Fabs that run resist ashers keep asking us for a spare pedestal heater: the heated table on a hollow stem that carries one 300 mm wafer. We'd sell about 200 a year as a premium product, so long life counts for more than price. It works at up to 400 °C in 1 mbar of oxygen plasma, with the stem's inside at room pressure. Keep the wafer face even within 6 K under a wafer, warm-up under an hour, and helium leakage below 1e-9 mbar l/s. The robot may drop a wafer 5 mm off; it must end within 3 mm of the table's centre, hot or cold.

The chamber leaves 400 mm across and 260 mm above its floor, with the wafer at least 200 mm up. One fitter lifts the unit in, so 12 kg at most. The floor is earthed, cooled to 60 °C and can take 200 W. Its 33 mm hole takes a 32 mm shank, with a keyway 4 wide and 2 deep, and an M32 x 1.5 nut that needs thread from 14 to 30 mm below the floor's face. All wiring goes in through that hole and nut. Three 3.8 mm ceramic lift pins stand on a 190 mm circle, one of them 30° clockwise of the key seen from below. They hang in the table by 60° cone heads of 5 to 7 mm, and their feet can slide. Their guides must be replaceable. The process ring needs four radial slots in the rim, 3 wide and 4 deep, open outward from 328 mm across, one in line with the key. Underneath, the tool wants six 5 mm holes, 8 deep, on a 335 mm circle, the nearest two 30° either side of the key.

Supply is 208 V between two live poles, fused at 25 A, on M4 studs. There are two miniature type K jacks, one for control and one for a separate limiter; sensors must be replaceable. We're a vacuum equipment shop with machining, sheet metal, welding, furnaces, bending and a wiring bench, plus suppliers for castings, forgings, ceramics, coatings, plastics, rubber and springs.

**Design reasoning**

**What the heater has to survive**

1. **Heat.** I estimate that holding 400 °C takes about 2.3 kW under a wafer and 2.5 kW bare; both are to be tested. I choose 3,350 W. That is 3,350 / 208 = 16.1 A, or 17.9 A with a coil 10% low in resistance, so the 25 A fuse has room. With 10 kg of aluminium at 9.5 kJ/K, and loss taken as linear up to 2.5 kW, warm-up is about 33 minutes.

2. **Air pressure.** Room air in the stem pushes the unit up into the chamber. Over the seal groove's 45 mm outer diameter that is 0.1 MPa x 1,590 mm² = 160 N, against 98 N of weight. The nut must hold it down.

3. **Growth.** A 360 mm aluminium platen grows 360 x 24e-6 x 380 = 3.3 mm. Steel parts that run up the stem, and ceramic ones in the platen, must be free to slip.

**An even face without a heavy table**

4. **Two brazed plates of 6061.** Stainless steel would resist the plasma, but the same shape would weigh about 10 x 7.9 / 2.7 = 29 kg, against a limit of 12, and spread heat far worse. Casting aluminium round the element would save the joint, but silicon-rich casting alloys take a poor hard anodised coat. So the platen is 28 mm thick and the back plate 13, vacuum brazed over their whole face. Bolts would leave a crevice, and no rubber seal lives at 400 °C.

5. **Two heated rings.** The element runs in rings of 110 and 152 mm radius, joined to its legs by hairpins beside the stem's root. Its 2.02 m of heated length carries 3,350 / (π x 0.85 x 202) = 6.2 W/cm². A single ring at 152 mm would carry about 13.

6. **A pressed bed.** The 8.5 mm sheath is pressed into a bed 8.4 mm wide, which cools and earths it. Its middle lies 2 mm below the joint, so the platen grips it before the back plate goes on. Heating takes about 0.02 mm off the 0.1 mm interference. Between bed and pocket floor, 13.8 mm of metal spreads the heat.

7. **Inside the sheath.** A nickel-chromium coil, 4.3 mm across, lies in packed magnesium oxide powder, 1.6 mm thick all round; design.py lists quartz sand as a stand-in for it. Nickel pins of 2.5 mm carry the current down the legs, so the stem is not heated. Coil life must be tested.

**Catching and lifting the wafer**

8. **Pocket.** The floor is 301 mm across and the mouth 316, 8 mm up, so a wafer up to 8 mm off lands inside. The wall stands at 46.8°. With friction at both wall and floor the wafer slides down while the friction angle is under half of that, a coefficient of 0.43. Steps of 0.02 mm relieve the middle, so the wafer lies on its outer ring and cannot rock.

9. **Lift pins.** Each pin hangs in a 7.5 mm countersink below the wafer. An alumina bush with a 4 mm bore guides it to within 5 mm of the pocket floor. The bush is loose in its hole, because aluminium grows away from alumina and a press fit would slacken. A retaining ring holds its flange, so it can be replaced. Between each bush hole and the element's bed, at least 6.8 mm of brazed face keeps air from the chamber.

**A stem that holds vacuum but not heat**

10. **Welded aluminium tube.** A stainless stem would leak less heat but can't be fusion welded to the plate. I take 6061, 53 mm outside, thinned to 1.5 mm. Conduction is 243 mm² x 0.18 W/mm K x 330 K / 157 mm = about 90 W. A 5 mm wall would pass three times that, over the floor's 200 W. Hoop stress is 0.1 x 25 / 1.5 = 1.7 MPa, little even for soft, hot aluminium.

11. **Weld filler.** 6061 cracks when welded without filler, so a 0.3 mm ring of 4047 melts into each seam.

12. **Collar and spigot.** The collar seats metal to metal on the floor. A 40 x 3 O-ring in a 2.3 mm groove is squeezed 23%. The fitting stays bare, because anodising would insulate the body from its earth.

**Sensors that stay on their floor**

13. **Two sprung probes.** Each 3 mm thermocouple stands in a well that ends 5 mm under the pocket floor. A spring of 1.28 N/mm, compressed 6 mm, presses it down with about 8 N. The stem outgrows the probes by about 0.3 mm, which the spring takes up. A set screw in the cap locks the holder behind the spring; once it is backed off, the probe pulls out.

14. **Leads.** The power leads are 4 mm² copper in PTFE, with splices and terminals rated 32 A. Each sensor lead is tied to a power lead, so a pull on the plug doesn't lift the probe. It is screened because of that neighbour.

**Making it, at 200 a year**

- Platen and back plate: milled from plate; no tooling to pay off. Wells and bush seats are cut after brazing, the wafer face after welding.
- Stem, end fitting, cap, probe holders: turned.
- Sheath: filled, rolled down to 8.5 mm, annealed, then bent, at its tightest to 16 mm radius, with straights to clamp.
- Cold pins: nickel wire, bent with the sheath.
- End beads and pin bushes: pressed and fired; bushes ground.
- Springs coiled; ferrules cut from tube.
- Platen, back plate and stem: hard anodised 50 µm after welding.
- Bought: coil, weld rings, thermocouples, plugs, power wire, splices, terminals, sleeves, label, O-ring, retaining rings, set screws.

**Order of assembly**

1. Weld pins to coil, thread into the tube, fill, roll, anneal, bend.
2. Press the element into the platen, close with the back plate, braze, and cap the element's ends.
3. Drill wells and bush seats.
4. Weld stem and end fitting; leak test.
5. Finish the wafer face and seal face; mask and anodise.
6. Bake the element dry, cement in the beads, press in the cap.
7. Crimp and sleeve the splices, then fit probes and set screws.
8. Fit bushes, retaining rings and O-ring.
9. Bundle the leads; fit terminals and plugs.
10. Test resistance, insulation, high voltage and earth bond.

**Check against the brief**

- 400 °C and evenness within 6 K: to be tested; I estimate 3.8 K under a wafer.
- Warm-up under an hour: to be tested; about 33 minutes by the sum above.
- Leak below 1e-9 mbar l/s: to be tested on every unit; a long soak in pure helium would exceed it, as the O-ring's rubber then passes roughly 1e-6. The buyer must agree to a short spray test, or the seal must become a metal one.
- Wafer dropped 5 mm off: to be tested; the pocket reaches 8 mm, but the wafer must also slide down the coated wall, new and worn.
- Within 3 mm of centre: met once the wafer lies on the floor. Counting its rounded edge, it can be about 0.7 mm off cold, and 2.1 mm when a cold wafer lands on the platen at 400 °C.
- Room: met, 363 mm of 400 across when hot and 235 mm of 260 above the floor; wafer at 227 mm, over the 200.
- Mass: met, 10 kg.
- Heat into the floor: not shown, and to be tested; I estimate 120 to 150 W through the stem, with the heat it picks up along its side. The platen's underside also radiates at the floor: 0.10 m² x 10.9 kW/m² x 0.85 emissivity x 0.41 that meets the floor = about 380 W. Bright metal would absorb perhaps a tenth of that, but a dark floor most of it, and then the 200 W is exceeded. Before release the buyer must state the floor's finish; a dark one needs a bright shield under the platen, which isn't in the model yet.
- Floor, pin, ring and locating interfaces: met; 32 mm shank, thread 14 to 30 mm below the floor's face, keyway 4 x 2; 4 mm pin bores on 190 mm; slots 3 x 4 from 328 mm; holes 5 x 8 on 335 mm, all at the asked angles.
- Wiring through the hole and nut: met; the nut's bore is about 30.4 mm, the cap is 26 mm wide and the plugs 16 x 8.
- Fuse, studs and jacks: met; 17.9 A with a low coil against 25 A, 4.3 mm terminal holes, two miniature type K plugs.
- Replaceable sensors and pin guides: met, though a sensor change means slitting its bundle's sleeve.
- Long life in plasma: to be tested.
- Price: not costed.

Weak spots still open: a failed element scraps the platen, which the buyer must be asked about. The unit must not run hot off its cooled floor, so the tool needs an interlock, yet to be asked for. 
It has no earth wire, so on a bench the spigot must be earthed first; a warning label for this has still to be drawn.

design.py (build123d, millimetres) builds the pieces and their assembly, and ends with product, the parts list, where each made piece names the folder of its shop programs. Its other words: bodies: what moves as one, the first standing still; joins: how the copies of a body hold; flexible: thin and springy; order: each copy with the way it comes from, and how far; along: threaded on before the wire is fixed; part_of: the larger machine; in_place: wound, tied or threaded where it sits; yearly: how many are made in a year; spec: the ratings, loads, sizes and flows of such a product; harnesses: wires and cables with their ends, holds and runs, cut to length.

FILE: design.py
"""Pedestal heater for 300 mm wafers, 208 V 3350 W, standing on the rim of its wafer face."""
from math import asin, atan, cos, degrees, hypot, radians, sin, sqrt

from build123d import *


# Platen
PLATEN_D, PLATEN_BACK_D, PLATEN_T, BACK_EDGE_R, RIM_BREAK = 360, 357, 41, 5, 0.5
POCKET_D, POCKET_MOUTH_D, POCKET_DEPTH = 301, 316, 8  # wafer pocket 300; its wall of 47 degrees centres the wafer
RELIEF_DS, RELIEF_STEP = (232, 174, 142), 0.02  # the wafer lies on the outer ring and cannot rock
SLOTS, SLOT_W, SLOT_DEPTH, SLOT_FROM_R = 4, 3, 4, 164
LIFT_HOLES, LIFT_PCD, LIFT_START, LIFT_D = 3, 190, 60, 4.5
HEAD_SEAT_D, HEAD_SEAT_ANGLE = 7.5, 60  # a lift pin of 3.8 hangs here by a cone head of 5 to 7, below the wafer
BRAZE_Z = 28  # the brazed joint runs out at the side, where it is turned flush
BRAZE_D = PLATEN_D - (PLATEN_D - PLATEN_BACK_D) * BRAZE_Z / PLATEN_T
BED_D, BED_SINK = 8.4, 2  # the element's middle lies below the joint, so that the platen grips it before the back plate goes on
ELEMENT_Z = BRAZE_Z - BED_SINK
WELL_D, WELL_MOUTH_D, WELL_Z = 3.2, 8.5, POCKET_DEPTH + 5  # thermocouple wells, drilled through both plates after brazing

# Back plate and lift pin bushes
PLATE_T = PLATEN_T - BRAZE_Z
RIM_HOLES, RIM_PCD, RIM_HOLE_D, RIM_HOLE_DEPTH = 6, 335, 5, 8  # evenly spaced
BUSH_SEAT_D, BUSH_SEAT_DEPTH = 20, 8
BUSH_HOLE_D, BUSH_HOLE_BREAK = 8, 0.6
BUSH_D, BUSH_L, BUSH_BORE, BUSH_EDGE = 7.9, 20, 4, 0.4  # it guides the lift pin to within 5 of the wafer
FLANGE_D, FLANGE_T, BUSH_PLAY = 19.4, 3, 0.2
CLIP_GROOVE_D, CLIP_GROOVE_W, CLIP_T = 21, 1.1, 1  # DIN 472 20 x 1
BUSH_Z = PLATEN_T - BUSH_SEAT_DEPTH
BUSH_HOLE_Z = BUSH_Z - BUSH_L - 0.5
CLIP_Z = BUSH_Z + FLANGE_T + BUSH_PLAY
ROOT_R, BOSS_H = 6, 8
LEG_HOLE_D = 9

# Stem and its end fitting
STEM_D, STEM_L = 53, 175
STEM_BORE, WAIST_RAMP = 50, 3  # the thin wall keeps the heat in the platen
REGISTER_D, REGISTER_DEPTH, REGISTER_L, REGISTER_PLAY, LEAD_IN = 49, 6, 4, 0.1, 0.5
SHIM_T = 0.3  # filler of each weld; it melts into the seam
COLLAR_H, COLLAR_BREAK = 10, 1
THREAD_D, THREAD_PITCH = 32, 1.5  # baseplate bolt 32, with M32 x 1.5 for the chamber's nut
SHANK_L, NECK_L, SPIGOT_L = 10, 14, 31  # the plain shank centres the pedestal in the chamber floor
RELIEF_D = 30  # the thread's run-out
THREAD_BREAK = (THREAD_D - RELIEF_D) / 2
KEYWAY_W, KEYWAY_DEPTH, KEYWAY_L = 4, 2, 29  # for the floor's key, which sets the lift holes' angle and takes the nut's torque
SPIGOT_BORE = 24
ORING_BORE, ORING_CORD, ORING_GROOVE_W, ORING_GROOVE_DEPTH = 40, 3, 4, 2.3  # 23% squeeze on the chamber floor
ORING_GROOVE_D = ORING_BORE + 2 * ORING_CORD - 1  # 2% under the ring, which stays in when the collar faces down
BOSS_TOP_Z = PLATEN_T + BOSS_H + REGISTER_L
STEM_Z = PLATEN_T + BOSS_H + SHIM_T
COLLAR_Z = STEM_Z + STEM_L + SHIM_T
SEAL_Z = COLLAR_Z + COLLAR_H

# Heating element
SHEATH_D, SHEATH_WALL, BEND_R = 8.5, 0.5, 16  # as rolled down: a press fit in its bed, which cools and earths it
CLAMP_L = 16  # straight beside each tight bend
SHEATH_BORE = SHEATH_D - 2 * SHEATH_WALL
INNER_R, OUTER_R, RING_GAP, LEG_HEADING = 110, 152, 30, 75  # at 400 C the face is even within 4 K under a wafer, and 5 K bare
LEG_X, LEG_H, TWIST = 6.5, 262, -20
COIL_D, PIN_D, PIN_LAP = 4.3, 2.5, 10  # each cold pin runs round its leg's bend and on into the bed
LAP_CLEAR = 13  # straight each side of the welded lap of pin and coil, which must not be bent
PIN_FOOT = LAP_CLEAR + PIN_LAP
FOOT_L = PIN_FOOT + LAP_CLEAR
BEAD_NOSE_D, BEAD_NOSE_L, BEAD_HEAD_H, BEAD_BORE = 7.2, 6, 3, 2.7
BEAD_NOSE_BREAK, BEAD_HEAD_R = 0.4, 1  # the splice's sleeve is pushed over the head and shrinks on its edge
SPLICE_D, SPLICE_L = 5, 16  # as crimped
PIN_H = LEG_H + BEAD_HEAD_H + SPLICE_L / 2
LEG_TOP_Z = ELEMENT_Z + LEG_H
SPLICE_Z = LEG_TOP_Z + BEAD_HEAD_H  # it stands on the bead, so that a pull on the lead does not bend the pin

# Thermocouples and their cap
PROBE_D, PROBE_L, PROBE_Y = 3, 263, 7.5
POT_D, POT_L = 9, 10
CAP_D, CAP_H, CAP_SLOT_W, CAP_SLOT_DEPTH = 26, 6, 3, 5
CAP_PILOT_D, CAP_PILOT_L, CAP_BORE, CAP_BREAK = SPIGOT_BORE + 0.05, 4, 7, 0.3  # each bore passes a probe's spring and ferrule
SCREW_D, SCREW_L, SPOT_FACE_D = 3, 6, 4
HOLDER_D, HOLDER_L, HOLDER_BORE = CAP_BORE - 0.1, CAP_H + CAP_PILOT_L, 3.2
HOLDER_HEAD_D, HOLDER_HEAD_H, HOLDER_NECK_D, HOLDER_NECK_W = 8, 1.5, 6, 3.4
SPRING_D, SPRING_WIRE, SPRING_COILS, SPRING_FREE, SPRING_FITTED = 4.8, 0.6, 12, 26, 20
FERRULE_D, FERRULE_BORE, FERRULE_L = 5, 3.1, 6  # bore before crimping
CAP_Z = SEAL_Z + SPIGOT_L
SPRING_Z = CAP_Z + CAP_H - HOLDER_L - SPRING_FITTED
POT_Z = WELL_Z + PROBE_L  # clear of the holder by 3, so that a short probe still reaches the floor of its well

# Wiring
VOLTS, WATTS = 208, 3350
POWER_MM2, POWER_CORE_D, POWER_D = 4, 2.5, 3.1  # nickel-plated copper in PTFE, good to 260 C and for the tool's fuse of 25 A
SENSOR_D = 2.7  # twisted type K pair in screen and jacket
SHRINK_WALL, PTFE_TIGHT, FKM_TIGHT = 0.6, 0.05, 0.15  # heat-shrink tube ends up this much under the size that it grips
SLEEVE_LAP, SLEEVE_TAPER, SLEEVE_NECK, SLEEVE_TAIL = 14, 6, 2, 6
LUG_BARREL_L, LUG_L, LUG_RING_D, LUG_HOLE_D, LUG_T = 6, 14, 8, 4.3, 1  # DIN 46234 4-6, for an M4 stud
LUG_BARREL_D, LUG_SLEEVE_TAIL = POWER_CORE_D + 2 * LUG_T, 17  # barrel as crimped
PLUG_L, PLUG_W, PLUG_T, BLADE_L, BLADE_PITCH = 23, 16, 8, 12, 7.9  # miniature thermocouple plug, ASTM E1684
GROMMET_D, GROMMET_L = 4.5, 2

ON_FLOOR = (Align.CENTER, Align.CENTER, Align.MIN)
TURNED = Rot(0, 0, TWIST)
LEGS = [TURNED * Pos(side * LEG_X, 0) * Rot(0, 0, 90 - side * (90 - LEG_HEADING)) for side in (-1, 1)]
PROBES = [TURNED * Pos(0, side * PROBE_Y) for side in (-1, 1)]
LIFTS = PolarLocations(LIFT_PCD / 2, LIFT_HOLES, LIFT_START, rotate=False).locations
SCREWS = [Pos(HOLDER_NECK_D / 2 + SCREW_L, side * PROBE_Y, CAP_H / 2) * Rot(0, 90, 0) for side in (-1, 1)]
LUGS = [Pos(167, 3, 364) * Rot(0, -32, 0) * Rot(70, 0, 0), Pos(167, -6, 349) * Rot(0, -7, 0) * Rot(40, 0, 0)]
PLUGS = [Pos(163, 3, 316) * Rot(0, 48, 0) * Rot(100, 0, 0), Pos(139, -4, 299) * Rot(0, 60, 0) * Rot(60, 0, 0)]
TAG, TAG_L = Pos(131, 3, 338) * Rot(0, 30, 0), 18


def corner(reach, offset):
    """A bend between a ring and a line that crosses it: how far out along the line it lies, and the angle that it takes from the ring."""
    centre = hypot(reach, CLAMP_L)
    return sqrt(centre**2 - offset**2), degrees(asin(offset / centre) + atan(CLAMP_L / reach))


def element_run():
    """From leg bend to leg bend: a hairpin each side of the stem's root, then two rings. Straights are (length, 0), bends (radius, degrees to the left)."""
    heading, clamp, turn_r = radians(LEG_HEADING), (CLAMP_L, 0), (OUTER_R - INNER_R) / 2
    far, onto_inner = corner(INNER_R - BEND_R, LEG_X * sin(heading) + 3 * BEND_R)
    _, off_inner = corner(INNER_R + turn_r, RING_GAP / 2 + turn_r)
    half = [
        (FOOT_L, 0), (BEND_R, -180), (FOOT_L + BEND_R + LEG_X * cos(heading) + far, 0), (BEND_R, 90 + onto_inner), clamp,
        (INNER_R, 270 - LEG_HEADING - onto_inner - off_inner), clamp, (turn_r, -180), clamp,
    ]
    return [*half, (OUTER_R, 2 * off_inner - 360), *half[::-1]]


def element_plan(run_out=0):
    """The centre line of the rings, running on straight by run_out toward each leg."""
    way = LEGS[1].x_axis.direction
    at = LEGS[1].position + way * (BEND_R - run_out)
    (first, _), *between, _ = element_run()
    edges = []
    for size, angle in [(first + run_out, 0), *between, (first + run_out, 0)]:
        edges.append(JernArc(at, way, size, angle, mode=Mode.PRIVATE) if angle else Line(at, at + way * size, mode=Mode.PRIVATE))
        at, way = edges[-1] @ 1, edges[-1] % 1
    return edges


def leg_line(height):
    """The centre line of a leg, down from that height and round its bend."""
    knee = (0, 0, BEND_R)
    return [Line((0, 0, height), knee, mode=Mode.PRIVATE), TangentArc(knee, (BEND_R, 0, 0), tangent=(0, 0, -1), mode=Mode.PRIVATE)]


def element_path(height):
    """The centre line of the whole element, with legs of that height."""
    with BuildLine() as path:
        add(element_plan())
        add([leg * edge for leg in LEGS for edge in leg_line(height)])
    return path.wire()


def tube_along(path, outside, inside=0):
    with BuildPart() as tube:
        with BuildSketch(Plane(path @ 0, z_dir=path % 0)):
            Circle(outside / 2)
            if inside:
                Circle(inside / 2, mode=Mode.SUBTRACT)
        sweep(path=path)
    return tube.part


def plain_tube(outside, inside, length):
    with BuildPart() as tube:
        Cylinder(outside / 2, length, align=ON_FLOOR)
        Hole(inside / 2)
    return tube.part


def make_platen():
    bed = Wire(element_plan(BEND_R)).moved(Pos(0, 0, BRAZE_Z))
    with BuildPart() as platen:
        Cone(PLATEN_D / 2, BRAZE_D / 2, BRAZE_Z, align=ON_FLOOR)
        chamfer(platen.edges().sort_by(Axis.Z)[0], RIM_BREAK)
        Cone(POCKET_MOUTH_D / 2, POCKET_D / 2, POCKET_DEPTH, align=ON_FLOOR, mode=Mode.SUBTRACT)
        for step, d in enumerate(RELIEF_DS, 1):
            Cylinder(d / 2, POCKET_DEPTH + step * RELIEF_STEP, align=ON_FLOOR, mode=Mode.SUBTRACT)
        with BuildSketch():
            with PolarLocations(PLATEN_D / 2, SLOTS):
                SlotOverall(PLATEN_D - 2 * SLOT_FROM_R, SLOT_W)
        extrude(amount=SLOT_DEPTH, mode=Mode.SUBTRACT)
        with BuildSketch(Plane(bed @ 0, x_dir=(0, 0, 1), z_dir=bed % 0)):  # U-shaped bed of the element
            SlotCenterToCenter(2 * BED_SINK, BED_D)
        sweep(path=bed, mode=Mode.SUBTRACT)
        with Locations(*[Pos(0, 0, ELEMENT_Z) * leg for leg in LEGS]):
            Cylinder(BED_D / 2, BED_D, align=ON_FLOOR, mode=Mode.SUBTRACT)
            Sphere(BED_D / 2, mode=Mode.SUBTRACT)
        with Locations((0, 0, BRAZE_Z)):
            with Locations(*PROBES):
                Hole(WELL_D / 2, BRAZE_Z - WELL_Z)
            with Locations(*LIFTS):
                Hole(BUSH_HOLE_D / 2, BRAZE_Z - BUSH_HOLE_Z)
        with Locations(*[Pos(0, 0, POCKET_DEPTH + RELIEF_STEP) * lift * Rot(180, 0, 0) for lift in LIFTS]):
            CounterSinkHole(LIFT_D / 2, HEAD_SEAT_D / 2, counter_sink_angle=HEAD_SEAT_ANGLE)
    return platen.part


def make_back_plate():
    bed = tube_along(Wire(element_plan()).moved(Pos(0, 0, -BED_SINK)), BED_D)
    boss_top = BOSS_TOP_Z - BRAZE_Z
    with BuildPart() as plate:
        Cone(BRAZE_D / 2, PLATEN_BACK_D / 2, PLATE_T, align=ON_FLOOR)
        fillet(plate.edges().sort_by(Axis.Z)[-1], BACK_EDGE_R)
        Cylinder(STEM_D / 2, PLATE_T + BOSS_H, align=ON_FLOOR)
        fillet(plate.edges().filter_by(GeomType.CIRCLE).group_by(Axis.Z)[-2].sort_by(SortBy.RADIUS)[0], ROOT_R)
        Cylinder((REGISTER_D - REGISTER_PLAY) / 2, boss_top, align=ON_FLOOR)  # centres the stem
        chamfer(plate.edges().sort_by(Axis.Z)[-1], LEAD_IN)
        add(bed, mode=Mode.SUBTRACT)  # crown of the element's bed
        with BuildSketch():  # room for the legs' bends
            with Locations(*[leg * Pos(BEND_R / 2, 0) for leg in LEGS]):
                SlotCenterToCenter(BEND_R, LEG_HOLE_D)
        extrude(amount=BEND_R - BED_SINK, mode=Mode.SUBTRACT)
        with Locations(*LEGS):
            Hole(LEG_HOLE_D / 2)
        with Locations(*[Pos(0, 0, boss_top) * probe for probe in PROBES]):
            CounterSinkHole(WELL_D / 2, WELL_MOUTH_D / 2, counter_sink_angle=90)
        with Locations((0, 0, PLATE_T)):
            with Locations(*LIFTS):
                Hole(BUSH_SEAT_D / 2, BUSH_SEAT_DEPTH)
            with PolarLocations(RIM_PCD / 2, RIM_HOLES):
                Hole(RIM_HOLE_D / 2, RIM_HOLE_DEPTH)
        with Locations(*[Pos(0, 0, BUSH_Z - BRAZE_Z) * lift for lift in LIFTS]):
            CounterSinkHole(BUSH_HOLE_D / 2, BUSH_HOLE_D / 2 + BUSH_HOLE_BREAK, counter_sink_angle=90)
        with Locations(*[Pos(0, 0, CLIP_Z - BRAZE_Z) * lift for lift in LIFTS]):
            Cylinder(CLIP_GROOVE_D / 2, CLIP_GROOVE_W, align=ON_FLOOR, mode=Mode.SUBTRACT)
    return plate.part


def make_stem():
    with BuildPart() as stem:
        with BuildSketch(Plane.XZ):
            end = [(STEM_D / 2, 0), (REGISTER_D / 2, 0), (REGISTER_D / 2, REGISTER_DEPTH), (STEM_BORE / 2, REGISTER_DEPTH + WAIST_RAMP)]
            Polygon(*end, *[(r, STEM_L - z) for r, z in end[::-1]], align=None)
        revolve(axis=Axis.Z)
    return stem.part


def make_weld_shim():
    return plain_tube(STEM_D, REGISTER_D, SHIM_T)


def make_end_fitting():
    """Seal collar and threaded spigot. It stays bare, so that it earths the body on the chamber floor."""
    top = COLLAR_H + SPIGOT_L
    pilot_r = (REGISTER_D - REGISTER_PLAY) / 2
    with BuildPart() as fitting:
        with BuildSketch(Plane.XZ):
            Polygon((0, -REGISTER_L), (pilot_r - LEAD_IN, -REGISTER_L), (pilot_r, LEAD_IN - REGISTER_L), (pilot_r, 0), (STEM_D / 2, 0),
                    (STEM_D / 2, COLLAR_H - COLLAR_BREAK), (STEM_D / 2 - COLLAR_BREAK, COLLAR_H),
                    (THREAD_D / 2, COLLAR_H), (THREAD_D / 2, COLLAR_H + SHANK_L), (RELIEF_D / 2, COLLAR_H + SHANK_L),
                    (RELIEF_D / 2, COLLAR_H + NECK_L - THREAD_BREAK), (THREAD_D / 2, COLLAR_H + NECK_L),
                    (THREAD_D / 2, top - THREAD_BREAK), (RELIEF_D / 2, top), (0, top), align=None)
            with Locations((ORING_GROOVE_D / 2, COLLAR_H)):
                Rectangle(ORING_GROOVE_W, ORING_GROOVE_DEPTH, align=Align.MAX, mode=Mode.SUBTRACT)
        revolve(axis=Axis.Z)
        Hole(SPIGOT_BORE / 2)
        with BuildSketch(Plane((0, THREAD_D / 2 - KEYWAY_DEPTH, top), x_dir=(0, 0, 1), z_dir=(0, 1, 0))):
            SlotOverall(2 * KEYWAY_L, KEYWAY_W)
        extrude(amount=THREAD_D, mode=Mode.SUBTRACT)
    return fitting.part


def make_sheath():
    return tube_along(element_path(LEG_H), SHEATH_D, SHEATH_BORE)


def make_coil(bore=PIN_D):
    # 645 even turns of 0.9 wire, 12.9 ohms; drawn as the tube that they fill
    return tube_along(Wire(element_plan(PIN_LAP - PIN_FOOT)), COIL_D, bore)


def make_cold_pin():
    return tube_along(Wire([*leg_line(PIN_H), Line((BEND_R, 0), (BEND_R + PIN_FOOT, 0), mode=Mode.PRIVATE)]), PIN_D)


def make_insulation():
    filling = tube_along(element_path(LEG_H - BEAD_NOSE_L), SHEATH_BORE)
    conductors = [make_coil(bore=0), *[leg * make_cold_pin() for leg in LEGS]]
    with BuildPart() as powder:
        add(filling)
        for conductor in conductors:
            add(conductor, mode=Mode.SUBTRACT)
    return powder.part


def make_end_bead():
    with BuildPart() as bead:
        Cylinder(SHEATH_D / 2, BEAD_HEAD_H, align=ON_FLOOR)
        with BuildSketch():
            Circle(BEAD_NOSE_D / 2)
        extrude(amount=-BEAD_NOSE_L)
        chamfer(bead.edges().sort_by(Axis.Z)[0], BEAD_NOSE_BREAK)
        fillet(bead.edges().sort_by(Axis.Z)[-1], BEAD_HEAD_R)
        Hole(BEAD_BORE / 2)
    return bead.part


def make_probe_cap():
    """Pressed into the spigot, it carries the probe holders; the element's legs slide in it as the stem grows."""
    with BuildPart() as cap:
        Cylinder(CAP_D / 2, CAP_H, align=ON_FLOOR)
        with BuildSketch():
            Circle(CAP_PILOT_D / 2)
        extrude(amount=-CAP_PILOT_L)
        ends = cap.edges().filter_by(GeomType.CIRCLE).sort_by(Axis.Z)
        chamfer([ends[0], ends[-1]], CAP_BREAK)
        with GridLocations(2 * LEG_X, 0, 2, 1):
            Hole(LEG_HOLE_D / 2)
        with GridLocations(0, 2 * PROBE_Y, 1, 2):
            Hole(CAP_BORE / 2)
        with BuildSketch(Plane.XY.offset(CAP_H)):
            with PolarLocations(CAP_D / 2, 2, 90):
                SlotCenterToCenter(CAP_D - 2 * PROBE_Y, CAP_SLOT_W)
        extrude(amount=-CAP_SLOT_DEPTH, mode=Mode.SUBTRACT)
        with Locations(*SCREWS):
            Cylinder(SCREW_D / 2, 2 * SCREW_L + HOLDER_NECK_D / 2, mode=Mode.SUBTRACT)
            Cylinder(SPOT_FACE_D / 2, SCREW_L, align=ON_FLOOR, mode=Mode.SUBTRACT)
    return cap.part


def make_probe_holder():
    """It backs a probe's spring. With the set screw drawn back from its neck, the probe pulls straight out with holder, spring and ferrule."""
    with BuildPart() as holder:
        with BuildSketch(Plane.XZ) as section:
            Rectangle(HOLDER_D / 2, HOLDER_L, align=(Align.MIN, Align.MAX))
            chamfer(section.vertices().group_by(Axis.X)[-1].sort_by(Axis.Y)[0], CAP_BREAK)
            Rectangle(HOLDER_HEAD_D / 2, HOLDER_HEAD_H, align=Align.MIN)
            with Locations((HOLDER_NECK_D / 2, -CAP_H / 2)):
                Rectangle(HOLDER_D, HOLDER_NECK_W, align=(Align.MIN, Align.CENTER), mode=Mode.SUBTRACT)
        revolve(axis=Axis.Z)
        Hole(HOLDER_BORE / 2)
    return holder.part


def make_probe_ferrule():
    return plain_tube(FERRULE_D, FERRULE_BORE, FERRULE_L)


def make_probe_spring():
    return plain_tube(SPRING_D, SPRING_D - 2 * SPRING_WIRE, SPRING_FITTED)


def make_pin_bush(stock=0):
    with BuildPart() as bush:
        Cylinder(FLANGE_D / 2, FLANGE_T, align=ON_FLOOR)
        with BuildSketch():
            Circle(BUSH_D / 2 + stock)
        extrude(amount=-BUSH_L)
        Hole(BUSH_BORE / 2 - stock)
        nose, shoulder, back = bush.edges().filter_by(GeomType.CIRCLE).group_by(Axis.Z)
        root, rim = shoulder.sort_by(SortBy.RADIUS)
        chamfer([*nose, *back, rim], BUSH_EDGE)
        fillet(root, BUSH_EDGE)
    return bush.part


def make_retaining_ring():
    with BuildPart() as ring:
        with BuildSketch():
            Circle(CLIP_GROOVE_D / 2)
            Circle(CLIP_GROOVE_D / 2 - 2.3, mode=Mode.SUBTRACT)
            with PolarLocations(7.8, 2, -25, 100):
                Circle(2)
                Circle(1, mode=Mode.SUBTRACT)
            Rectangle(CLIP_GROOVE_D, 4, align=(Align.MIN, Align.CENTER), mode=Mode.SUBTRACT)
        extrude(amount=CLIP_T)
    return ring.part


def make_o_ring():
    with BuildPart() as ring:
        Torus((ORING_BORE + ORING_CORD) / 2, ORING_CORD / 2)
    return ring.part


def make_set_screw():
    with BuildPart() as screw:
        with BuildSketch():
            Circle(SCREW_D / 2)
        extrude(amount=-SCREW_L)
        chamfer(screw.edges().sort_by(Axis.Z)[0], 0.4)
        with BuildSketch():
            RegularPolygon(0.75, 6, major_radius=False)
        extrude(amount=-2, mode=Mode.SUBTRACT)
    return screw.part


def make_thermocouple():
    with BuildPart() as probe:
        with Locations((0, 0, PROBE_L)):
            Cylinder(POT_D / 2, POT_L, align=ON_FLOOR)
        fillet(probe.edges().filter_by(GeomType.CIRCLE), 1.5)
        Cylinder(PROBE_D / 2, PROBE_L, align=ON_FLOOR)
    return probe.part


def make_splice():
    return plain_tube(SPLICE_D, PIN_D, SPLICE_L)


def shrunk_sleeve(inside, axis, tight):
    """Heat-shrink tube on a stepped core, given as (diameter, place along the axis)."""
    with BuildPart() as sleeve:
        with BuildSketch(Plane(axis.position, x_dir=(0, 1, 0), z_dir=Vector(0, 1, 0).cross(axis.direction))):
            Polygon(*[(d / 2 + SHRINK_WALL, at) for d, at in inside], *[((d - tight) / 2, at) for d, at in inside[::-1]], align=None)
        revolve(axis=axis)
    return sleeve.part


def make_splice_sleeve():
    """It covers all that is live, and grips both sheath and lead, to keep pulls and bends off the crimp."""
    top = BEAD_HEAD_H + SPLICE_L
    return shrunk_sleeve([(SHEATH_D, -SLEEVE_LAP), (SHEATH_D, BEAD_HEAD_H), (SPLICE_D, BEAD_HEAD_H + SLEEVE_TAPER), (SPLICE_D, top),
                          (POWER_D, top + SLEEVE_NECK), (POWER_D, top + SLEEVE_TAIL)], Axis.Z, PTFE_TIGHT)


def make_terminal_sleeve():
    return shrunk_sleeve([(POWER_D, -LUG_SLEEVE_TAIL), (POWER_D, -SLEEVE_NECK), (LUG_BARREL_D, 0), (LUG_BARREL_D, LUG_BARREL_L)], Axis.X, FKM_TIGHT)


def make_ring_terminal():
    with BuildPart() as lug:
        with BuildSketch(Plane.YZ):
            Circle(LUG_BARREL_D / 2)
        extrude(amount=LUG_BARREL_L)
        with BuildSketch(Plane.YZ):
            Circle(POWER_CORE_D / 2)
        extrude(amount=LUG_BARREL_L - 1, mode=Mode.SUBTRACT)
        with BuildSketch():
            with Locations((LUG_L, 0)):
                Rectangle(LUG_L - LUG_BARREL_L, LUG_BARREL_D - LUG_T, align=(Align.MAX, Align.CENTER))
                Circle(LUG_RING_D / 2)
                Circle(LUG_HOLE_D / 2, mode=Mode.SUBTRACT)
        extrude(amount=LUG_T / 2, both=True)
    return lug.part


def make_sensor_plug():
    with BuildPart() as plug:
        with BuildSketch() as outline:
            Rectangle(PLUG_L, PLUG_W, align=(Align.MIN, Align.CENTER))
            chamfer(outline.vertices().group_by(Axis.X)[0], 4)
        extrude(amount=PLUG_T / 2, both=True)
        fillet(plug.edges(), 1)
        with Locations(*[(x, 0, PLUG_T / 2) for x in (7, 17)]):  # the cover's screws
            Hole(1.8, 1)
        for side, width in ((-1, 2.4), (1, 3.1)):
            with Locations((PLUG_L, side * BLADE_PITCH / 2)):
                Box(BLADE_L, width, 0.8, align=(Align.MIN, Align.CENTER, Align.CENTER))
        with BuildSketch(Plane.YZ):  # the cover squeezes this grommet on the lead's jacket
            Circle(GROMMET_D / 2)
            Circle(SENSOR_D / 2, mode=Mode.SUBTRACT)
        extrude(amount=-GROMMET_L)
    return plug.part


def make_lead_tag():
    with BuildPart() as tag:
        with BuildSketch(Plane.YZ):
            Circle(SENSOR_D / 2 + 0.3)
            Rectangle(0.6, 8, align=(Align.CENTER, Align.MAX))
            Circle(SENSOR_D / 2, mode=Mode.SUBTRACT)
        extrude(amount=TAG_L)
    return tag.part


if __name__ == "__main__":
    in_bed = Pos(0, 0, ELEMENT_Z)
    cap_place = Pos(0, 0, CAP_Z) * TURNED
    assembly = Compound(children=[
        Location() * make_platen(),  # Platen-1
        Pos(0, 0, BRAZE_Z) * make_back_plate(),  # Back plate-1
        Pos(0, 0, STEM_Z) * make_stem(),  # Stem-1
        *[Pos(0, 0, z - SHIM_T) * make_weld_shim() for z in (STEM_Z, COLLAR_Z)],  # Weld shim
        Pos(0, 0, COLLAR_Z) * make_end_fitting(),  # End fitting-1
        in_bed * make_sheath(),  # Element sheath-1
        in_bed * make_coil(),  # Resistance coil-1
        in_bed * make_insulation(),  # Insulation-1
        *[in_bed * leg * make_cold_pin() for leg in LEGS],  # Cold pin
        *[Pos(0, 0, LEG_TOP_Z) * leg * make_end_bead() for leg in LEGS],  # End bead
        *[Pos(0, 0, BUSH_Z) * lift * make_pin_bush() for lift in LIFTS],  # Pin bush
        *[Pos(0, 0, CLIP_Z) * lift * make_retaining_ring() for lift in LIFTS],  # Retaining ring
        Pos(0, 0, SEAL_Z - ORING_GROOVE_DEPTH + ORING_CORD / 2) * make_o_ring(),  # O-ring-1
        cap_place * make_probe_cap(),  # Probe cap-1
        *[cap_place * screw * make_set_screw() for screw in SCREWS],  # Set screw
        *[Pos(0, 0, WELL_Z) * probe * make_thermocouple() for probe in PROBES],  # Thermocouple
        *[Pos(0, 0, CAP_Z + CAP_H) * probe * make_probe_holder() for probe in PROBES],  # Probe holder
        *[Pos(0, 0, SPRING_Z) * probe * make_probe_spring() for probe in PROBES],  # Probe spring
        *[Pos(0, 0, SPRING_Z - FERRULE_L) * probe * make_probe_ferrule() for probe in PROBES],  # Probe ferrule
        *[Pos(0, 0, SPLICE_Z) * leg * make_splice() for leg in LEGS],  # Splice
        *[Pos(0, 0, LEG_TOP_Z) * leg * make_splice_sleeve() for leg in LEGS],  # Splice sleeve
        *[lug * make_ring_terminal() for lug in LUGS],  # Ring terminal
        *[lug * make_terminal_sleeve() for lug in LUGS],  # Terminal sleeve
        *[plug * make_sensor_plug() for plug in PLUGS],  # Sensor plug
        TAG * make_lead_tag(),  # Lead tag-1
    ])

UP, PAIR, TRIO = [0, 0, 1], (1, 2), (1, 2, 3)
ALUMINIUM, STAINLESS, ANODISED = "aluminium 6061-T6", "stainless steel 304", "#2b2b1d anodised aluminium"


def flying_end(copy, by, place):
    """A terminal or plug that hangs on its lead until the tool takes it. It goes on after the sleeves are threaded."""
    return {"on": copy, "drawn": copy, "by": by, "at": place.position, "out": -place.x_axis.direction, "after": copy, "fitted_in_place": True}


def grip(sleeve, mouth, way):
    """A heat-shrink sleeve holds its lead just inside its mouth, which points that way."""
    return {"by": sleeve, "at": mouth.position - way, "along": way, "after": sleeve}


def harness(n, duty, mark, breakouts, runs):
    """One pole of the element and one thermocouple, from the cap out to their terminal and plug."""
    splice, pot = LEGS[n - 1] * Pos(0, 0, SPLICE_Z + SPLICE_L), PROBES[n - 1] * Pos(0, 0, POT_Z + POT_L)
    lug, plug = LUGS[n - 1], PLUGS[n - 1]
    return {
        "name": f"L{n} and {duty} probe", "after": f"Splice-{n}",
        "ends": {
            "element": {"on": f"Cold pin-{n}", "drawn": f"Splice-{n}", "by": "splice", "at": splice.position, "along": UP, "fitted_in_place": True},
            "terminal": flying_end(f"Ring terminal-{n}", "ring M4", lug),
            "probe": {"on": f"Thermocouple-{n}", "by": "lead", "at": pot.position, "out": UP, "after": f"@probe {n}"},
            "plug": {**flying_end(f"Sensor plug-{n}", "miniature thermocouple plug 2", plug), "keyed": mark}},
        "holds": {
            "splice grip": grip(f"Splice sleeve-{n}", splice * Pos(0, 0, SLEEVE_TAIL), Vector(UP)),
            "terminal grip": grip(f"Terminal sleeve-{n}", lug * Pos(-LUG_SLEEVE_TAIL, 0), -lug.x_axis.direction),
            **{name: {"at": at, "along": way, "after": f"Set screw-{n}"} for name, (at, way) in breakouts.items()}},
        "runs": [["element", SLEEVE_TAIL - 1, "splice grip"], *runs, ["terminal grip", LUG_SLEEVE_TAIL - 1, "terminal"]],
        "wires": [[f"L{n}", "terminal.1", "element.1", f"{POWER_MM2} mm2 white PTFE 600 V", round(WATTS / VOLTS, 1)]],
        # The pair lies beside a mains lead: its screen is earthed on the probe's sheath in the pot, and cut back at the plug
        # Pin 2, the minus, is the wide blade
        "cables": [{"kind": "2xAWG24 yellow PTFE 600 V screened thermocouple cable KX", "d": SENSOR_D, "from": "probe", "to": "plug",
                    "cores": [[f"TC{n}+", "1", "1", "yellow", 0], [f"TC{n}-", "2", "2", "red", 0]]}],
    }


product = {
    "name": "300 mm susceptor pedestal heater",
    "yearly": 200,
    "part_of": "wafer process chamber",
    "pieces": {
        "Platen": {"folder": "platen", "material": ALUMINIUM, "finish": ANODISED},  # both plates come soft from the furnace
        "Back plate": {"folder": "back_plate", "material": ALUMINIUM, "finish": ANODISED},
        "Stem": {"folder": "stem", "material": ALUMINIUM, "finish": ANODISED},
        "End fitting": {"folder": "end_fitting", "material": ALUMINIUM, "finish": "aluminium"},
        "Element sheath": {"folder": "element_sheath", "material": STAINLESS, "finish": "stainless steel"},
        "Insulation": {"folder": "insulation", "material": "quartz sand", "finish": "white ceramic"},
        "Cold pin": {"folder": "cold_pin", "material": "nickel alloy 200", "finish": "nickel"},
        "End bead": {"folder": "end_bead", "material": "ceramic steatite", "finish": "white ceramic"},
        "Pin bush": {"folder": "pin_bush", "material": "ceramic Al2O3", "finish": "white ceramic"},
        "Probe cap": {"folder": "probe_cap", "material": ALUMINIUM, "finish": "aluminium"},
        "Probe holder": {"folder": "probe_holder", "material": STAINLESS, "finish": "stainless steel"},
        "Probe ferrule": {"folder": "probe_ferrule", "material": STAINLESS, "finish": "stainless steel"},
        "Probe spring": {"folder": "probe_spring", "material": STAINLESS, "finish": "stainless steel"},
        "Resistance coil": {"bought": f"coiled heating wire NiCr 80/20, 0.9 mm, 12.9 ohm, {VOLTS} V {WATTS} W", "material": "nichrome", "finish": "dark steel", "grams": 40},
        "Weld shim": {"bought": f"weld filler preform, aluminium 4047 ring {STEM_D} x {REGISTER_D} x {SHIM_T}", "material": "aluminium 4047", "finish": ANODISED, "grams": 0.3},
        "Thermocouple": {"bought": f"mineral-insulated thermocouple type K, {PROBE_D} x {PROBE_L}, insulated junction, with potted transition and screened lead", "material": STAINLESS, "finish": "#5a3a1c plastic", "grams": 14},
        "Sensor plug": {"bought": "miniature thermocouple plug type K, screw terminals, with grommet", "material": "PA6-GF30", "finish": "#c9a820 plastic", "grams": 4},
        "Splice": {"bought": "nickel butt splice 4 to 6 mm2, 32 A", "material": "nickel alloy 200", "finish": "nickel", "grams": 2},
        "Ring terminal": {"bought": "nickel-plated ring terminal DIN 46234 4-6, 32 A", "material": "copper", "finish": "nickel", "grams": 1.3},
        "Splice sleeve": {"bought": "PTFE heat-shrink tube 4:1, 9.5 mm, 260 C, two layers", "material": "PTFE", "finish": "#66665c plastic", "grams": 1},
        "Terminal sleeve": {"bought": "FKM heat-shrink tube 2:1, 4.8 mm, 200 C", "material": "rubber FKM", "finish": "#4a4a38 rubber", "grams": 0.5},
        "Lead tag": {"bought": f"wrap-round cable flag label {TAG_L} mm", "material": "PET", "finish": "#c9b060 plastic", "grams": 0.2},
        "Retaining ring": {"bought": "internal retaining ring DIN 472 20 x 1, Inconel X-750", "material": "nickel alloy X-750", "finish": "nickel", "grams": 1, "flexible": True},
        "O-ring": {"bought": f"ORING {ORING_BORE}x{ORING_CORD}", "material": "rubber FKM", "finish": "#7a3a1c rubber"},
        "Set screw": {"bought": f"ISO4026 M{SCREW_D}x{SCREW_L}", "material": STAINLESS, "finish": "stainless steel"},
    },
    "bodies": {"body": []},
    "joins": [
        ["Element sheath-1", "Platen-1", "press"],  # pressed home all along its bed with a flat die
        ["Element sheath-1", "Back plate-1", "press"],  # the plates are pressed shut cold, and stay clamped in the furnace
        ["Back plate-1", "Platen-1", "braze"],  # vacuum brazed, with foil out to the rim
        # Electron beam from the vacuum side, through the shim, whose silicon keeps the 6061 from cracking
        *[[f"Weld shim-{n}", side, "weld"] for n, end in zip(PAIR, ("Back plate-1", "End fitting-1")) for side in (end, "Stem-1")],
        ["Probe cap-1", "End fitting-1", "press"],
        ["O-ring-1", "End fitting-1", "press"],  # pushed into its groove by hand
        *[[f"Cold pin-{n}", "Resistance coil-1", "weld"] for n in PAIR],  # resistance welded
        *[[f"End bead-{n}", "Element sheath-1", "glue"] for n in PAIR],  # ceramic cement and sealant, straight after the element is baked dry
        *[[f"Probe ferrule-{n}", f"Thermocouple-{n}", "crimp"] for n in PAIR],
        *[[f"Splice-{n}", f"Cold pin-{n}", "crimp"] for n in PAIR],
        *[[f"Splice sleeve-{n}", f"Splice-{n}", "press"] for n in PAIR],  # shrunk on with heat
        *[[f"Terminal sleeve-{n}", f"Ring terminal-{n}", "press"] for n in PAIR],  # shrunk on with heat
        *[[f"Retaining ring-{n}", "Back plate-1", "snap"] for n in TRIO],
    ],
    # Each power lead carries its sensor lead from "meet" to "fork"; below that, the sensor lead is bowed, and follows its sprung probe
    "harnesses": [
        harness(1, "control", "blue sleeve and flag label",
                {"meet": ((-2, 2, 325), (5, 2, 8)), "sleeve": ((43, 3, 355), (5, 0, 1)), "fork": ((100, 3, 348), (4, 0, -1))},
                [["splice grip", 14, "meet"],
                 ["probe", 41.5, (-5, -3, 310), "meet"],
                 {"via": ["meet", 55, (2, 3, 331), (20, 3, 342), (35, 3, 353), "sleeve"], "dressed": True},
                 {"via": ["sleeve", 58, (68, 3, 355), "fork"], "cover": "blue shrink"},
                 ["fork", 55.5, (116, 5, 346), (134, 5, 346), "terminal grip"],
                 ["fork", 72, (116, 2, 344), TAG.position, (TAG * Pos(TAG_L, 0)).position, "plug"]]),
        harness(2, "limit", "black sleeve and no label",
                {"meet": ((11, -2, 322), (5, -1, 4)), "fork": ((68, -4, 341), (1, 0, 0))},  # the tube begins above the leads' first bend
                [["splice grip", 11.5, "meet"],
                 ["probe", 40, (4, 3, 310), "meet"],
                 {"via": ["meet", 61, (17, -3, 326), (38, -4, 332), (56, -4, 341), "fork"], "cover": "shrink", "dressed": True},
                 ["fork", 85, (94, -5, 346), (128, -6, 340), "terminal grip"],
                 ["fork", 85.5, (95, -3, 335), (120, -4, 316), "plug"]]),
    ],
    "order": [
        # Pins and coil are welded first and threaded into the straight tube, which is filled, rolled down and only then bent
        {"group": "element", "steps": [
            {"put": ["Element sheath-1"]},
            {"put": ["Resistance coil-1"], "in_place": "threaded"},
            {"put": ["Cold pin-1", "Cold pin-2"], "along": "Element sheath-1"},
            {"put": ["Insulation-1"], "in_place": "poured"}]},
        {"group": "brazement", "steps": [
            {"put": ["Platen-1"]},
            {"put": ["@element"], "from": UP, "travel": PLATEN_T},
            {"put": ["Back plate-1"], "from": UP, "travel": LEG_H + PLATEN_T}]},
        {"group": "stem", "steps": [
            {"put": ["Stem-1"]},
            {"put": ["Weld shim-2"], "from": UP, "travel": COLLAR_H},
            {"put": ["End fitting-1"], "from": UP, "travel": COLLAR_H}]},
        {"put": ["@brazement"]},
        {"put": ["Weld shim-1"], "from": UP, "travel": LEG_H},
        {"put": ["@stem"], "from": UP, "travel": LEG_H},
        # The element's ends wear tight caps from the furnace on, through all cutting and anodising; here it is baked dry and sealed
        {"put": ["End bead-1", "End bead-2"], "from": UP, "travel": 30},
        {"put": ["Probe cap-1"], "from": UP, "travel": 50},
        *[{"group": f"probe {n}", "steps": [
            {"put": [f"Thermocouple-{n}"]},
            *[{"put": [f"Probe {piece}-{n}"], "from": [0, 0, -1], "travel": POT_Z} for piece in ("holder", "spring", "ferrule")]]} for n in PAIR],
        # Each splice comes crimped on its lead. It is crimped on the pin and sleeved while the probes are still out of the way of pliers and hot air
        {"put": ["Splice-1", "Splice-2"], "from": UP, "travel": SPLICE_L},
        {"put": ["Splice sleeve-1", "Splice sleeve-2"], "from": UP, "travel": 50},
        *[{"put": [f"@probe {n}"], "from": UP, "travel": PROBE_L + 50} for n in PAIR],
        *[{"put": [f"Set screw-{n}"], "from": tuple(TURNED.x_axis.direction), "travel": CAP_D} for n in PAIR],
        {"put": [f"Pin bush-{n}" for n in TRIO], "from": UP, "travel": PLATE_T},
        {"put": [f"Retaining ring-{n}" for n in TRIO], "from": UP, "travel": PLATE_T},
        {"put": ["O-ring-1"], "from": UP, "travel": 90},
        # The blue and the black tube go over the bare ends of their two leads, and are shrunk
        {"put": ["Lead tag-1"], "in_place": "wound"},
        # Each terminal's sleeve is threaded on its lead before the crimp, and then slid up over the barrel
        *[{"put": [f"Ring terminal-{n}"], "from": tuple(lug.x_axis.direction), "travel": 30} for n, lug in zip(PAIR, LUGS)],
        *[{"put": [f"Terminal sleeve-{n}"], "from": tuple(-lug.x_axis.direction), "travel": LUG_BARREL_L + 3} for n, lug in zip(PAIR, LUGS)],
        *[{"put": [f"Sensor plug-{n}"], "from": tuple(plug.x_axis.direction), "travel": 30} for n, plug in zip(PAIR, PLUGS)],
    ],
    # The chamber gives the supply with its fuse, the limiter on the second thermocouple, the earth, the nut, the key and the cooled floor under the collar,
    # and the lift pins, whose round feet slide on its lift plate as the platen grows.
    "spec": {
        "wafer": 300, "volts": VOLTS, "watts": WATTS, "range_c": [20, 400], "mbar": 1, "grams": 10000,
        "size": [None, PLATEN_D, None],
        "vacuum": ["Platen-1", "Back plate-1", "Stem-1", "End fitting-1"], "meets": ["O2 plasma"],
        "hot": {"Resistance coil-1": 650, "Platen-1": 400},
        "mates": [["Platen-1", "wafer pocket 300", [0, 0, POCKET_DEPTH], [0, 0, -1]], ["End fitting-1", f"M{THREAD_D}x{THREAD_PITCH}"],
                  ["End fitting-1", f"baseplate bolt {THREAD_D}", [0, 0, SEAL_Z], UP]],
        "loads": [{"in": "Stem-1", "bar": 1}],
    },
}
